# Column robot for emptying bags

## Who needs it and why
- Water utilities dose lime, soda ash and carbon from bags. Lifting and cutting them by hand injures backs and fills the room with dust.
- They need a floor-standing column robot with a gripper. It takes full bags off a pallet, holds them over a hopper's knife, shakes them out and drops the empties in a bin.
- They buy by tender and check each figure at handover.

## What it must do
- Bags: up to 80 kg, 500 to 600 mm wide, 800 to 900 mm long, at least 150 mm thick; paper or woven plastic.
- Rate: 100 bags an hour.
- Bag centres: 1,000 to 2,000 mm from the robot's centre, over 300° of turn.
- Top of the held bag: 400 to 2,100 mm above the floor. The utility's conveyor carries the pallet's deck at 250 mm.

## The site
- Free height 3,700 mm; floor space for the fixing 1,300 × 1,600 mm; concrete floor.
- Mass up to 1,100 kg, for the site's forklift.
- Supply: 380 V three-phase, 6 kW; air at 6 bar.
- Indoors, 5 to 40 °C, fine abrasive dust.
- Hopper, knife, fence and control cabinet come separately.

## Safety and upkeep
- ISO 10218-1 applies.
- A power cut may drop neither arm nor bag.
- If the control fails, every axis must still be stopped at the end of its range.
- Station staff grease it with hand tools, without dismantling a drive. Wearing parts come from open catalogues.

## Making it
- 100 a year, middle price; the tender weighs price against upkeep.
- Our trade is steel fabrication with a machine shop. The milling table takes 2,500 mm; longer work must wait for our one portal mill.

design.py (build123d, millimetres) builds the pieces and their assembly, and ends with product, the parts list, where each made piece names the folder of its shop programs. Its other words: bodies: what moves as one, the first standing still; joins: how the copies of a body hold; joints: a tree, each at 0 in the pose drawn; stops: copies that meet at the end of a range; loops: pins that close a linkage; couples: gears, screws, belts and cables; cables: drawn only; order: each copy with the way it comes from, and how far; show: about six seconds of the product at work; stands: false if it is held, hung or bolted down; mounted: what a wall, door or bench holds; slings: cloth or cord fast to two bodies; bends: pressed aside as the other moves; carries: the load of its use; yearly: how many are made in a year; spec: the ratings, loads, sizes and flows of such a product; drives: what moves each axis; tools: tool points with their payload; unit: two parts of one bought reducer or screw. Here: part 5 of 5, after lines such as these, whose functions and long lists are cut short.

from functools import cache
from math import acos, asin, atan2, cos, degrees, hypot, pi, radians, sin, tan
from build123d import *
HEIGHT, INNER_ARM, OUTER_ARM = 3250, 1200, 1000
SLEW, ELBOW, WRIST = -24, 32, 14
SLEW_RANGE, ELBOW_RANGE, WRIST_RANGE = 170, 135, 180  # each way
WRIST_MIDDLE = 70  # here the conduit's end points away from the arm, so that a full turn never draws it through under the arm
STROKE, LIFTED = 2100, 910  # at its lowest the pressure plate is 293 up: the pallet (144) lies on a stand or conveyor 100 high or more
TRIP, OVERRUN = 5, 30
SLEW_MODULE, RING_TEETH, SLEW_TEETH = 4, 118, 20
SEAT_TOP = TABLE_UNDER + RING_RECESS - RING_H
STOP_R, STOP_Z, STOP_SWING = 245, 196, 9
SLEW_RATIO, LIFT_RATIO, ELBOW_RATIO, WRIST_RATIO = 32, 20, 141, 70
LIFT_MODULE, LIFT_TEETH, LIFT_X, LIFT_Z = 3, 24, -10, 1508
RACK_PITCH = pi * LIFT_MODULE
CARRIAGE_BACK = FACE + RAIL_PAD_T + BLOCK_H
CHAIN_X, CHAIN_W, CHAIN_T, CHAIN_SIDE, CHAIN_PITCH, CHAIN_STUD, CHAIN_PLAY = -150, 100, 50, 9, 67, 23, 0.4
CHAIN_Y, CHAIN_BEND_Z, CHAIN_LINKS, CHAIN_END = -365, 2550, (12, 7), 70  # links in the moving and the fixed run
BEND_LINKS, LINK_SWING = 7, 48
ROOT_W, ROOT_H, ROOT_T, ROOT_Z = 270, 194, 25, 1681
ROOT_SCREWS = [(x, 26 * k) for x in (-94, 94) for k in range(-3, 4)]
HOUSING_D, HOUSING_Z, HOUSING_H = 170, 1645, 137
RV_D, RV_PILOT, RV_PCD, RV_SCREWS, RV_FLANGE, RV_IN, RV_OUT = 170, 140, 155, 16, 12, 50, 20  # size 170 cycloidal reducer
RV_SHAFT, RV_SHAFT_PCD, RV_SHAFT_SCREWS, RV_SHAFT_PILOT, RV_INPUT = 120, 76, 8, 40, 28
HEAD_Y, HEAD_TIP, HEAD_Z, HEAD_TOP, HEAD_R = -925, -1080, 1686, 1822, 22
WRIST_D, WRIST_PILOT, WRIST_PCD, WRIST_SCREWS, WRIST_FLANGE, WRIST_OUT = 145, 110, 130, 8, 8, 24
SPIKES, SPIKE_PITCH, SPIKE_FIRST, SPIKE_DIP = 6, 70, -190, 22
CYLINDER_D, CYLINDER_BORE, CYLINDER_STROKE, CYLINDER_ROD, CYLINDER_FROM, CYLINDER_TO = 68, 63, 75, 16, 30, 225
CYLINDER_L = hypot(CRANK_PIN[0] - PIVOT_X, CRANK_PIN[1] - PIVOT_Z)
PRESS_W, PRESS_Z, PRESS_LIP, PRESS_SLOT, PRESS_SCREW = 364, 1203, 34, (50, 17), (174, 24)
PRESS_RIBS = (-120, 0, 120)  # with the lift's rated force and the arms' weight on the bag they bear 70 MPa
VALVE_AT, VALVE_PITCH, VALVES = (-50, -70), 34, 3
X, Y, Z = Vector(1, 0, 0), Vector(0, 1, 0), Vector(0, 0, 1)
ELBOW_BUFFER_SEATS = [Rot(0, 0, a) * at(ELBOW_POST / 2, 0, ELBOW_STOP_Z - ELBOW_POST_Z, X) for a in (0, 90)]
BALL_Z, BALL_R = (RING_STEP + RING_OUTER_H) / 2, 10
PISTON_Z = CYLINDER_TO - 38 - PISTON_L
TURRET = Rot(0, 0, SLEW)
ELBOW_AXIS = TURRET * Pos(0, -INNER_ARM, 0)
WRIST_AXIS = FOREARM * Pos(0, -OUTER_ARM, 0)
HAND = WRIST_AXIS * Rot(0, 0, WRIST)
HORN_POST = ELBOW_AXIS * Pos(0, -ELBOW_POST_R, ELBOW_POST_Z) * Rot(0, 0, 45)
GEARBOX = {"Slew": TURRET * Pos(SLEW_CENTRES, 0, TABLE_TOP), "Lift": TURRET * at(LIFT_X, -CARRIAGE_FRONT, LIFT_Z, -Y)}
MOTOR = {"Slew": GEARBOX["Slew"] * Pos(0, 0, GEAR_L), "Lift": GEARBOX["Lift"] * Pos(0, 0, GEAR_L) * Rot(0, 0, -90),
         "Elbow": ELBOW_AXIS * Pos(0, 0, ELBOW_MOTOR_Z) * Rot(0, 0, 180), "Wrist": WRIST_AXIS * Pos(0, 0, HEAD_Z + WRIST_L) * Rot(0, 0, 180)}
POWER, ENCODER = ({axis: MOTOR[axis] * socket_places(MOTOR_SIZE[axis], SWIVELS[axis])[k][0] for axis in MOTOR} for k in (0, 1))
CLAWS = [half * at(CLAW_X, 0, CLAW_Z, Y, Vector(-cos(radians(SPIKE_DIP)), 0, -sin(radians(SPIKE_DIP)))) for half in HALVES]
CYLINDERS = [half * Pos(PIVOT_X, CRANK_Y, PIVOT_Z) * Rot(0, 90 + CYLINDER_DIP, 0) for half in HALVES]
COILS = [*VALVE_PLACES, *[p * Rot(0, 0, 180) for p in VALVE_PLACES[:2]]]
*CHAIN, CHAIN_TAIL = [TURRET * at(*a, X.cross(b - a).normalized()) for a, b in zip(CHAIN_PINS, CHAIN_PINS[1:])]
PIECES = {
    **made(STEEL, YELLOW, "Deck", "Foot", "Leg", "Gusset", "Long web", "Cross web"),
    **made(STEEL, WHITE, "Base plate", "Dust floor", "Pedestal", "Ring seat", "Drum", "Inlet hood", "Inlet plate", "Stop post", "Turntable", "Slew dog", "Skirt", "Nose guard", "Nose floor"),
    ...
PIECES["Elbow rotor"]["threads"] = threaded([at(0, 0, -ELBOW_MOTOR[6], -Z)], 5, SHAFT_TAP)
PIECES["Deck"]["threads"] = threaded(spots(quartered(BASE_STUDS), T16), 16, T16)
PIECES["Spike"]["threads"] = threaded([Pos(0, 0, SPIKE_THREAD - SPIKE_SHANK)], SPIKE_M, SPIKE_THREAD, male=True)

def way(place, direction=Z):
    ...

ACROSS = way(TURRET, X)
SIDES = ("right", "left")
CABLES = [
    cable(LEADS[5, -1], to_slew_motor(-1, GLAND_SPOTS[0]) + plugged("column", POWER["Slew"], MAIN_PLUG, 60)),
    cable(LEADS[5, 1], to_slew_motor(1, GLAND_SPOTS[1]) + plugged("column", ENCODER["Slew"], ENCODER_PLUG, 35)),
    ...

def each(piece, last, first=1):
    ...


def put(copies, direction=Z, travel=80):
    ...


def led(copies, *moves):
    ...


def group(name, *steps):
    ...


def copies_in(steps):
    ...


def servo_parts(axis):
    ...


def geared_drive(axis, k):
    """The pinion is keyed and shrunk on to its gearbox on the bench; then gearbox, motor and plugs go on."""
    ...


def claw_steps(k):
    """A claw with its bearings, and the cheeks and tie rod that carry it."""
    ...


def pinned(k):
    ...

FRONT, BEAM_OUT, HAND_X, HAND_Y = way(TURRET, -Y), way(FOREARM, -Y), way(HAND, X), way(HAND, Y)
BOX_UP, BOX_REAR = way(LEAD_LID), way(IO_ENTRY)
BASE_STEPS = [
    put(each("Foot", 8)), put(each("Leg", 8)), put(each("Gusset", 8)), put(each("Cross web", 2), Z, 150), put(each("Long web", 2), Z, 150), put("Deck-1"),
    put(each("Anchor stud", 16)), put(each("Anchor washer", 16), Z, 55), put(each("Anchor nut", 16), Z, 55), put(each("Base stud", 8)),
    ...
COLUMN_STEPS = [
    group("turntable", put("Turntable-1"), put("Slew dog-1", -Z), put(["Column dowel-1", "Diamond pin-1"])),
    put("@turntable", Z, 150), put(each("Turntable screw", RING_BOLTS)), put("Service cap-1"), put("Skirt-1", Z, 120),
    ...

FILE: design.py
CARRIAGE_STEPS = [
    group("carriage", put("Carriage plate-1"), put(["Arm dowel-1", "Diamond pin-2"], FRONT), put(each("Striker", 2), -FRONT), put(each("Striker screw", 4), FRONT),
          put([*each("Datum pin", 2), "Felt lubricator-1"], -FRONT), put(each("Grease nipple", 8, 4), FRONT)),
    put("@carriage", FRONT), put(each("Block screw", 16), FRONT),
    group("pointer", put("Carriage cover-2"), put("Pointer-1", ACROSS), put(each("Pointer screw", 2), ACROSS), put(each("Pointer nut", 2), -ACROSS)),
    *geared_drive("Lift", 2), put("Carriage cover-1", -ACROSS, 10), put(each("Cover screw", 4), -ACROSS, 12), put("@pointer", ACROSS), put(each("Cover screw", 8, 5), ACROSS),
    put(["Lower bellows-1", "Upper bellows-1"], FRONT, 120), put(each("Bellows screw", 2), Z, 15), put(each("Bellows screw", 6, 3), FRONT, 20), put(each("Cap screw", 2)),
    group("inner arm", put("Arm flange-1"), put("Arm tube-1", FRONT), put("Elbow housing-1", FRONT), put(each("Keel", 2), -Z), put("Keel floor-1", -Z), put("Doubler-1", -ACROSS), put("Doubler-2", ACROSS),
          put("Stop horn-1", FRONT), put("Horn post-1", -Z)),
    put("@inner arm", FRONT), put(each("Arm screw", len(ROOT_SCREWS)), FRONT, 55),
    put("Moving chain bracket-1", -ACROSS), put(each("Chain bracket screw", 4, 3), -ACROSS, 30), put(["Fixed chain end-1", "Moving chain end-1"], -ACROSS, 150),
    # the drag chain comes assembled and is snapped into its two end links
    *[{"put": [name], "in_place": "opened"} for name in each("Chain link", len(CHAIN))],
    led(each("Chain screw", 2), FRONT * 70, ACROSS * -300), put(each("Chain screw", 4, 3), FRONT),
    put("Arm grommet-1", -ACROSS, 30), put([*each("Gland", 4, 3), "Conduit fitting-1"]), put("Arm cover-1", -ACROSS), put(each("Hand hole screw", 12, 9), -ACROSS),
    *[put(f"Elbow buffer-{k}", way(HORN_POST * p), 20) for k, p in enumerate(ELBOW_BUFFER_SEATS, 1)],
    group("elbow reducer", put(["Elbow reducer case-1", "Elbow reducer output-1"]), put("O-ring-1")), put("@elbow reducer", -Z, 200), put(each("Elbow reducer screw", RV_SCREWS), -Z),
    group("motor adapter", put("Motor adapter-1"), put("Shaft seal-1", -Z), put("Adapter O-ring-1", -Z)), put("@motor adapter"), put(each("Adapter screw", 4)),
    put(["Grease nipple-9", "Grease outlet screw-1"], -ACROSS),
    group("elbow motor", put(servo_parts("Elbow")), put("Elbow reducer input-1", -Z), put("Input gear screw-1", -Z, 120)),
    put("@elbow motor", Z, 140), put(each("Motor screw", 12, 9), Z, 40), put("Small plug-1", way(POWER["Elbow"]), 15), put("Encoder plug-3", way(ENCODER["Elbow"]), 15)]
OUTER_ARM_STEPS = [
    group("outer arm", put("Heel top-1"), put("Elbow hub-1"), put("Hub rib-1", -Z), put("Bulkhead-1", -Z), put("Heel wrap-1", -Z, 120), put("Heel floor-1", -Z), put("Heel lug-1", -BEAM_OUT), put(each("Beam side", 2), BEAM_OUT),
          put("Beam belly-1", BEAM_OUT - Z), put("Belly rib-1", BEAM_OUT - Z), put("Knee rib-1", Z, 120), put("Beam back-1", Z, 150),
          put("Head wrap-1", BEAM_OUT), put("Wrist plate-1", -Z), put("Head top-1"), put("Saddle-1", BOX_UP), put("Hub dowel-1"), put("Hub O-ring-1")),
    put("@outer arm", -Z), put([*each("Hub screw", RV_SHAFT_SCREWS), "Grease outlet screw-2"], -Z, 170), put("Hatch-1", -Z), put(each("Hatch screw", 4), -Z),
    put(["Wrist reducer case-1", "Wrist reducer output-1", "Wrist reducer input-1"], -Z, 180), put(each("Wrist reducer screw", WRIST_SCREWS), -Z),
    put(servo_parts("Wrist")), put(each("Wrist motor screw", 4), Z, 40), put("Small plug-2", way(POWER["Wrist"]), 15), put("Encoder plug-4", way(ENCODER["Wrist"]), 15),
    group("IO box", put("IO box-1"), put("Conduit fitting-2", BOX_REAR, 30), put("Fitting nut-1", -BOX_REAR, 15), put("Conduit fitting-3", -BOX_REAR, 30), put("Fitting nut-2", BOX_REAR, 15)),
    group("lead box", put("Lead box-1"), put("Conduit fitting-4", BOX_REAR, 30), put("Fitting nut-3", -BOX_REAR, 15)),
    put("@IO box", BOX_UP), put("@lead box", BOX_UP), put(each("Box screw", 8), BOX_UP, 100), put("Valve board-1", BOX_UP), put(each("Board screw", 4), BOX_UP),
    group("lead lid", put("Lead lid-1"), put(["Small fitting-1", *each("Gland", 6, 5)], BOX_UP), put(["Small fitting nut-1", *each("Gland nut", 2)], -BOX_UP)),
    put(["IO gasket-1", "Lead gasket-1"], BOX_UP), put("@lead lid", BOX_UP), put("IO lid-1", BOX_UP), put(each("Lid screw", 8), BOX_UP, 30)]
GRIPPER_STEPS = [
    group("tool flange", put("Tool flange-1"), put("Wrist pin-1"), put("Tool dowel-1", -Z)),
    put("@tool flange", -Z), put(each("Flange screw", 7), -Z), put("Cage plate-1", -Z), put(each("Tool screw", 6), -Z), put(each("Gland", 8, 7), Z, 15),
    *[group(f"{side} claw", *claw_steps(k)) for k, side in enumerate(SIDES, 1)],
    *[group(f"cylinder {k}", put([f"Cylinder barrel-{k}", f"Cylinder rod-{k}"]), put(f"Bush-{k}", HAND_Y, 15)) for k in (1, 2)],
    group("pressure plate", put("Pressure plate-1"), put(each("Plate rib", len(PRESS_RIBS))), put("Vibrator-1"), put(each("Vibrator screw", 2), -Z)),
    group("gripper", put("Frame plate-1"), put(each("Hanger", 2), -Z), put(each("Hanger screw", 4)), put(each("Cage post", 4)), put(each("Post screw", 4), -Z),
          put("Valve riser-1"), put("Manifold-1"), put(each("Manifold screw", 4)), put("Pressure switch-1", HAND_Y, 20), put([*each("Solenoid valve", 2), "Vibrator valve-1"]), put(each("Valve screw", 2 * VALVES)),
          put(each("Coil cap", VALVES), -HAND_Y), put(each("Coil cap", len(COILS), VALVES + 1), HAND_Y), put("Blanking stopper-1", Z, 20), put("Distributor-1"), put(each("Distributor screw", 2)),
          put(each("Cage rail", 2)), put(each("Cage rail screw", 4), -HAND_X), put(each("Cage rail screw", 8, 5), HAND_X),
          *[step for k in (1, 2) for step in (put(f"@cylinder {k}", -Z), *pinned(k))],
          put("@right claw", HAND_X, 400), put(each("Cheek screw", 8, 5)), put("@pressure plate", -HAND_X, 500), led("Pressure plate screw-2", HAND_Y * 12, Z * 30, HAND_X * 200),
          led("Pressure plate screw-4", HAND_Y * -12, Z * 30, HAND_X * 200), put("@left claw", -HAND_X, 400), put(each("Cheek screw", 4)),
          led("Pressure plate screw-1", HAND_Y * 12, Z * 30, HAND_X * -200), led("Pressure plate screw-3", HAND_Y * -12, Z * 30, HAND_X * -200), *pinned(3), *pinned(4)),
    put("@gripper", -Z), put(each("Cage screw", 4), Z, 40), put("Conduit cuff-1", HAND_X, 20)]

# ================================================================ bodies, joins and motion
MOVING = {
    "stop shoe": ["Stop shoe-1", "Stop lug-1"],
    "slew pinion": ["Slew gearbox output-1", "Slew pinion-1", "Parallel key-1", "Pinion washer-1", "Pinion screw-1"],
    "slew rotor": ["Slew rotor-1", "Slew gearbox input-1"],
    "lift pinion": ["Lift gearbox output-1", "Lift pinion-1", "Parallel key-2", "Pinion washer-2", "Pinion screw-2"],
    "lift rotor": ["Lift rotor-1", "Lift gearbox input-1"],
    "elbow rotor": ["Elbow rotor-1", "Elbow reducer input-1", "Input gear screw-1"],
    "wrist rotor": ["Wrist rotor-1", "Wrist reducer input-1"],
    **{f"link {k}": [name] for k, name in enumerate(each("Chain link", len(CHAIN)), 1)},
    **{f"{side} claw": [f"Claw shaft-{k}", f"Crank-{k}", f"Bush-{k + 2}", *each("Bearing inner ring", 2 * k, 2 * k - 1),
                        *each("Spike", SPIKES * k, SPIKES * (k - 1) + 1), *each("Spike nut", SPIKES * k, SPIKES * (k - 1) + 1)] for k, side in enumerate(SIDES, 1)},
    **{f"{side} barrel": [f"Cylinder barrel-{k}", f"Bush-{k}"] for k, side in enumerate(SIDES, 1)},
    **{f"{side} rod": [f"Cylinder rod-{k}", f"Clevis pin-{k + 2}", f"E-clip-{k + 2}"] for k, side in enumerate(SIDES, 1)}}
LINKS = {"column": (COLUMN_STEPS, ["Slewing inner ring-1", "Lower bellows-1", "Upper bellows-1", "Fixed chain end-1", *each("Bellows screw", 2), *each("Cap screw", 2), *each("Chain screw", 2)]),
         "carriage": (CARRIAGE_STEPS, each("Guide block", 4)), "outer arm": (OUTER_ARM_STEPS, ["Elbow reducer output-1"]), "gripper": (GRIPPER_STEPS, ["Wrist reducer output-1"])}
ELSEWHERE = {name for names in (*MOVING.values(), *[extra for _, extra in LINKS.values()]) for name in names}
BODIES = {"base": ["Deck-1"], **{link: [name for name in copies_in(steps) if name not in ELSEWHERE] + extra for link, (steps, extra) in LINKS.items()}, **MOVING}


def welds(first, *others):
    """MAG fillet welds, and butt welds right through where plates meet edge on; TIG on stainless steel.
    Outside seams, and the free edges that neither router nor tumbler has broken, are dressed by hand to 0.5 before coating."""
    return [[first, other, "weld"] for other in others]


JOINS = [
    *[join for k in range(1, 9) for join in welds(f"Leg-{k}", f"Foot-{k}", f"Gusset-{k}", "Deck-1") + welds(f"Gusset-{k}", f"Foot-{k}")],
    *welds("Long web-1", "Leg-1", "Leg-2", "Deck-1"), *welds("Long web-2", "Leg-3", "Leg-4", "Deck-1"), *welds("Cross web-1", "Leg-5", "Leg-7", "Deck-1"), *welds("Cross web-2", "Leg-6", "Leg-8", "Deck-1"),
    *welds("Base plate-1", "Dust floor-1", "Pedestal-1", "Drum-1", *each("Stop post", 2), "Inlet hood-1"), *welds("Pedestal-1", "Ring seat-1"), *welds("Inlet hood-1", "Inlet plate-1"),
    *welds("Stop shoe-1", "Stop lug-1"), *welds("Turntable-1", "Slew dog-1"), *welds("Nose guard-1", "Nose floor-1"), *welds("Cabinet bracket-1", *each("Bracket rib", 2)),
    *welds("Column-1", "Column foot-1", "Column cap-1", "Rack pad-1", *each("Rail pad", 4), *each("Stop block", 2)),
    *welds("Arm tube-1", "Arm flange-1", "Elbow housing-1", *each("Keel", 2), *each("Doubler", 2)), *welds("Keel floor-1", *each("Keel", 2)), *welds("Arm flange-1", *each("Keel", 2)),
    *welds("Heel top-1", "Elbow hub-1"), *welds("Heel wrap-1", "Heel top-1", "Heel floor-1", *each("Beam side", 2)), *welds("Beam back-1", "Saddle-1", *each("Beam side", 2)),
    *welds("Beam belly-1", *each("Beam side", 2)), *welds("Head wrap-1", "Wrist plate-1", "Head top-1", *each("Beam side", 2)),
    *welds("Beam back-1", "Heel top-1", "Head top-1"), *welds("Beam belly-1", "Heel floor-1", "Wrist plate-1", "Belly rib-1"), *welds("Knee rib-1", "Beam belly-1", *each("Beam side", 2)),
    *welds("Bulkhead-1", "Heel top-1", "Heel floor-1", "Heel wrap-1", *each("Beam side", 2)),
    *welds("Hub rib-1", "Heel top-1", "Heel floor-1", "Heel wrap-1"),
    *welds("Heel lug-1", "Heel wrap-1", "Heel top-1", "Elbow hub-1"), *welds("Stop horn-1", "Elbow housing-1", "Horn post-1"),
    *welds("Claw shaft-1", "Crank-1"), *welds("Claw shaft-2", "Crank-2"), *welds("Pressure plate-1", *each("Plate rib", len(PRESS_RIBS))),
    *[[f"{axis} pinion-1", f"{axis} gearbox output-1", "press"] for axis in GEARBOX],  # shrink fits
    # dowels, caps, wrapped bushes and the seal are sold oversize for H7 holes, and are drawn at their nominal sizes
    *[[pin, "Turntable-1", "press"] for pin in ("Column dowel-1", "Diamond pin-1")], *[[pin, "Carriage plate-1", "press"] for pin in ("Arm dowel-1", "Diamond pin-2", *each("Datum pin", 2))],
    *[[pin, "Rack pad-1", "press"] for pin in each("Rack dowel", 3)], *[[cap, "Column foot-1", "press"] for cap in each("Key hole cap", 8)], *[[f"Dust cap-{k}", f"Cheek-{k}", "press"] for k in range(1, 5)],
    ["Hub dowel-1", "Elbow hub-1", "press"], ["Wrist pin-1", "Tool flange-1", "press"], ["Tool dowel-1", "Tool flange-1", "press"], ["Shaft seal-1", "Motor adapter-1", "press"],
    ["Blanking stopper-1", "Vibrator valve-1", "press"],  # the push-in fitting's collet grips it
    *[[f"Bush-{k}", eye, "press"] for k, eye in enumerate(each("Cylinder barrel", 2) + each("Crank", 2), 1)],
    *[[f"Bearing outer ring-{k}", f"Cheek-{k}", "press"] for k in range(1, 5)], *[[f"Bearing inner ring-{k}", f"Claw shaft-{(k + 1) // 2}", "press"] for k in range(1, 5)]]


def joint(name, on, moves, place, direction=Z, kind="hinge", **more):
    return {"name": name, "type": kind, "on": on, "moves": moves, "at": place.position, "axis": way(place, direction), **more}


def link_bend(k, lift):
    """The angle at the drag chain's pin k: its bend rolls on by one link for two pitches of lift."""
    along = k - CHAIN_LINKS[1] - lift / (2 * CHAIN_PITCH)
    return 180 / BEND_LINKS * max(0, min(along + 0.5, 1, BEND_LINKS - along + 0.5))


def claws(stroke):
    return {f"{side} cylinder": stroke for side in SIDES}


def show(*moves):
    steps, pose = [], {}
    for seconds, goal in moves:
        start = {name: pose.get(name, 0) for name in goal}
        count = max(1, round(abs(goal.get("lift", 0) - start.get("lift", 0)) / (2 * CHAIN_PITCH)))
        for n in range(1, count + 1):
            pose.update({name: start[name] + (goal[name] - start[name]) * n / count for name in goal})
            links = {f"link {k + 1}": link_bend(k, pose["lift"]) - link_bend(k, 0) for k in range(2, 18)}
            steps.append({"move": pose | links, "seconds": seconds / count, "steady": count > 1})
    return steps


LIFT_RANGE = [-LIFTED - OVERRUN, STROKE - LIFTED + OVERRUN]  # from buffer to buffer; the controller keeps to the stroke

product = {
    "name": "Column robot for emptying bags",
    "yearly": 100,
    "pieces": PIECES,
    "bodies": BODIES,
    "joins": JOINS,
    "joints": [
        joint("slew", "base", "column", Pos(0, 0, SEAT_TOP + BALL_Z), range=[-SLEW_RANGE - SLEW, SLEW_RANGE - SLEW]),
        joint("lift", "column", "carriage", TURRET * Pos(0, -CARRIAGE_BACK, ROOT_Z), kind="slide", range=LIFT_RANGE),
        joint("elbow", "carriage", "outer arm", ELBOW_AXIS * Pos(0, 0, HOUSING_Z), range=[-ELBOW_RANGE - ELBOW, ELBOW_RANGE - ELBOW]),
        joint("wrist", "outer arm", "gripper", WRIST_AXIS * Pos(0, 0, HEAD_Z), range=[WRIST_MIDDLE - WRIST_RANGE - WRIST, WRIST_MIDDLE + WRIST_RANGE - WRIST]),
        joint("stop shoe", "base", "stop shoe", Pos(0, 0, STOP_Z), range=[-STOP_SWING, STOP_SWING], holds_by=["Slew buffer-1", "Stop lug-1"]),
        joint("slew pinion", "column", "slew pinion", GEARBOX["Slew"]),
        joint("slew rotor", "column", "slew rotor", MOTOR["Slew"]),
        joint("lift pinion", "carriage", "lift pinion", GEARBOX["Lift"], -Z),
        joint("lift rotor", "carriage", "lift rotor", MOTOR["Lift"], -Z),
        joint("elbow rotor", "carriage", "elbow rotor", MOTOR["Elbow"]),
        joint("wrist rotor", "outer arm", "wrist rotor", MOTOR["Wrist"]),
        *[joint(f"link {k + 1}", f"link {k}" if k else "column", f"link {k + 1}", p, X, range=[side * LINK_SWING - link_bend(k, 0) for side in (-1, 1)], limp=True) for k, p in enumerate(CHAIN)],
        *[joint(f"{side} claw", "gripper", f"{side} claw", p) for side, p in zip(SIDES, CLAWS)],
        *[joint(f"{side} barrel", "gripper", f"{side} barrel", p, Y) for side, p in zip(SIDES, CYLINDERS)],
        *[joint(f"{side} cylinder", f"{side} barrel", f"{side} rod", p * Pos(0, 0, PISTON_Z), kind="slide", range=[-CYLINDER_STROKE, 0]) for side, p in zip(SIDES, CYLINDERS)]],
    "loops": [{"between": [f"link {len(CHAIN)}", "carriage"], "at": CHAIN_TAIL.position, "axis": ACROSS}]
    + [{"between": [f"{side} rod", f"{side} claw"], "at": (p * Pos(0, 0, CYLINDER_L)).position, "axis": way(p, Y)} for side, p in zip(SIDES, CYLINDERS)],
    "stops": [*[{"joint": "lift", "at": end, "between": [f"Striker-{k}", f"Lift buffer-{k}"]} for k, end in enumerate(LIFT_RANGE, 1)],
              *[{"joint": f"{side} cylinder", "at": end, "between": [f"Cylinder rod-{k}", f"Cylinder barrel-{k}"]} for k, side in enumerate(SIDES, 1) for end in (-CYLINDER_STROKE, 0)]],
    "couples": [
        {"follows": "slew pinion", "drive": "slew", "ratio": RING_TEETH / SLEW_TEETH, "between": ["Slew pinion-1", "Slewing ring gear-1"]},
        {"follows": "slew rotor", "drive": "slew pinion", "ratio": SLEW_RATIO, "between": ["Slew gearbox input-1", "Slew gearbox output-1"], "unit": True},
        {"follows": "lift pinion", "drive": "lift", "ratio": 360 / (LIFT_TEETH * RACK_PITCH), "between": ["Lift pinion-1", "Rack-1"]},
        {"follows": "lift rotor", "drive": "lift pinion", "ratio": LIFT_RATIO, "between": ["Lift gearbox input-1", "Lift gearbox output-1"], "unit": True},
        {"follows": "elbow rotor", "drive": "elbow", "ratio": ELBOW_RATIO, "between": ["Elbow reducer input-1", "Elbow reducer output-1"], "unit": True},
        {"follows": "wrist rotor", "drive": "wrist", "ratio": WRIST_RATIO, "between": ["Wrist reducer input-1", "Wrist reducer output-1"], "unit": True}],
    "drives": [
        {"joint": "slew", "by": ["Slew motor-1", "Slew rotor-1"], "rated": 1090, "peak": 3000, "speed": 90, "brake": True},  # 6.4 N m x 32 x 5.9 x 0.9
        {"joint": "lift", "by": ["Lift motor-1", "Lift rotor-1"], "rated": 3350, "peak": 9500, "speed": 550, "brake": True},  # 6.4 N m x 20 / 36 mm x 0.95
        {"joint": "elbow", "by": ["Elbow motor-1", "Elbow rotor-1"], "rated": 360, "peak": 1000, "speed": 120, "brake": True},  # 3.2 N m x 141 x 0.8
        {"joint": "wrist", "by": ["Wrist motor-1", "Wrist rotor-1"], "rated": 150, "peak": 400, "speed": 200, "brake": True},  # 2.4 N m x 70 x 0.9
        *[{"joint": f"{side} cylinder", "by": [f"Cylinder barrel-{k}", f"Cylinder rod-{k}"], "rated": 1740, "peak": 1870, "speed": 150} for k, side in enumerate(SIDES, 1)]],
    "tools": [{"on": "Pressure plate-1", "at": (HAND * Pos(0, 0, PRESS_Z)).position, "payload_kg": 80}],
    "carries": [{"on": each("Spike", 2 * SPIKES), "newtons": 800}],  # the heaviest bag, 80 kg
    "slings": [[name, "column", "carriage"] for name in ("Lower bellows-1", "Upper bellows-1")],  # pleated fabric, screwed to both
    "bends": [*[[name, "Stop lug-1"] for name in each("Slew buffer", 2)], ["Felt lubricator-1", "Rack-1"]],
    "cables": CABLES,
    "order": BASE_STEPS + COLUMN_STEPS + CARRIAGE_STEPS + OUTER_ARM_STEPS + GRIPPER_STEPS,
    "show": show(
        (1.2, {"lift": -536, **claws(-CYLINDER_STROKE)}),
        (0.7, {"lift": -670, **claws(0)}),  # the claws shut as they sink in, so that they miss the bag below
        (2.2, {"lift": 402, "slew": 70, "elbow": -70, "wrist": 90}),
        *[(0.3, {"lift": z}) for z in (362, 402, 362, 402)],
        (1, {"slew": 30, "elbow": 30, "wrist": 0, **claws(-CYLINDER_STROKE)}),
        (1, {"lift": 0, "slew": 0, "elbow": 0, **claws(0)})),
    "stands": False,
    "mounted": each("Anchor stud", 16) + each("Foot", 8),
    "spec": {"grams": 830000, "size": [None, None, HEIGHT], "volts": 380, "watts": 6000},
}
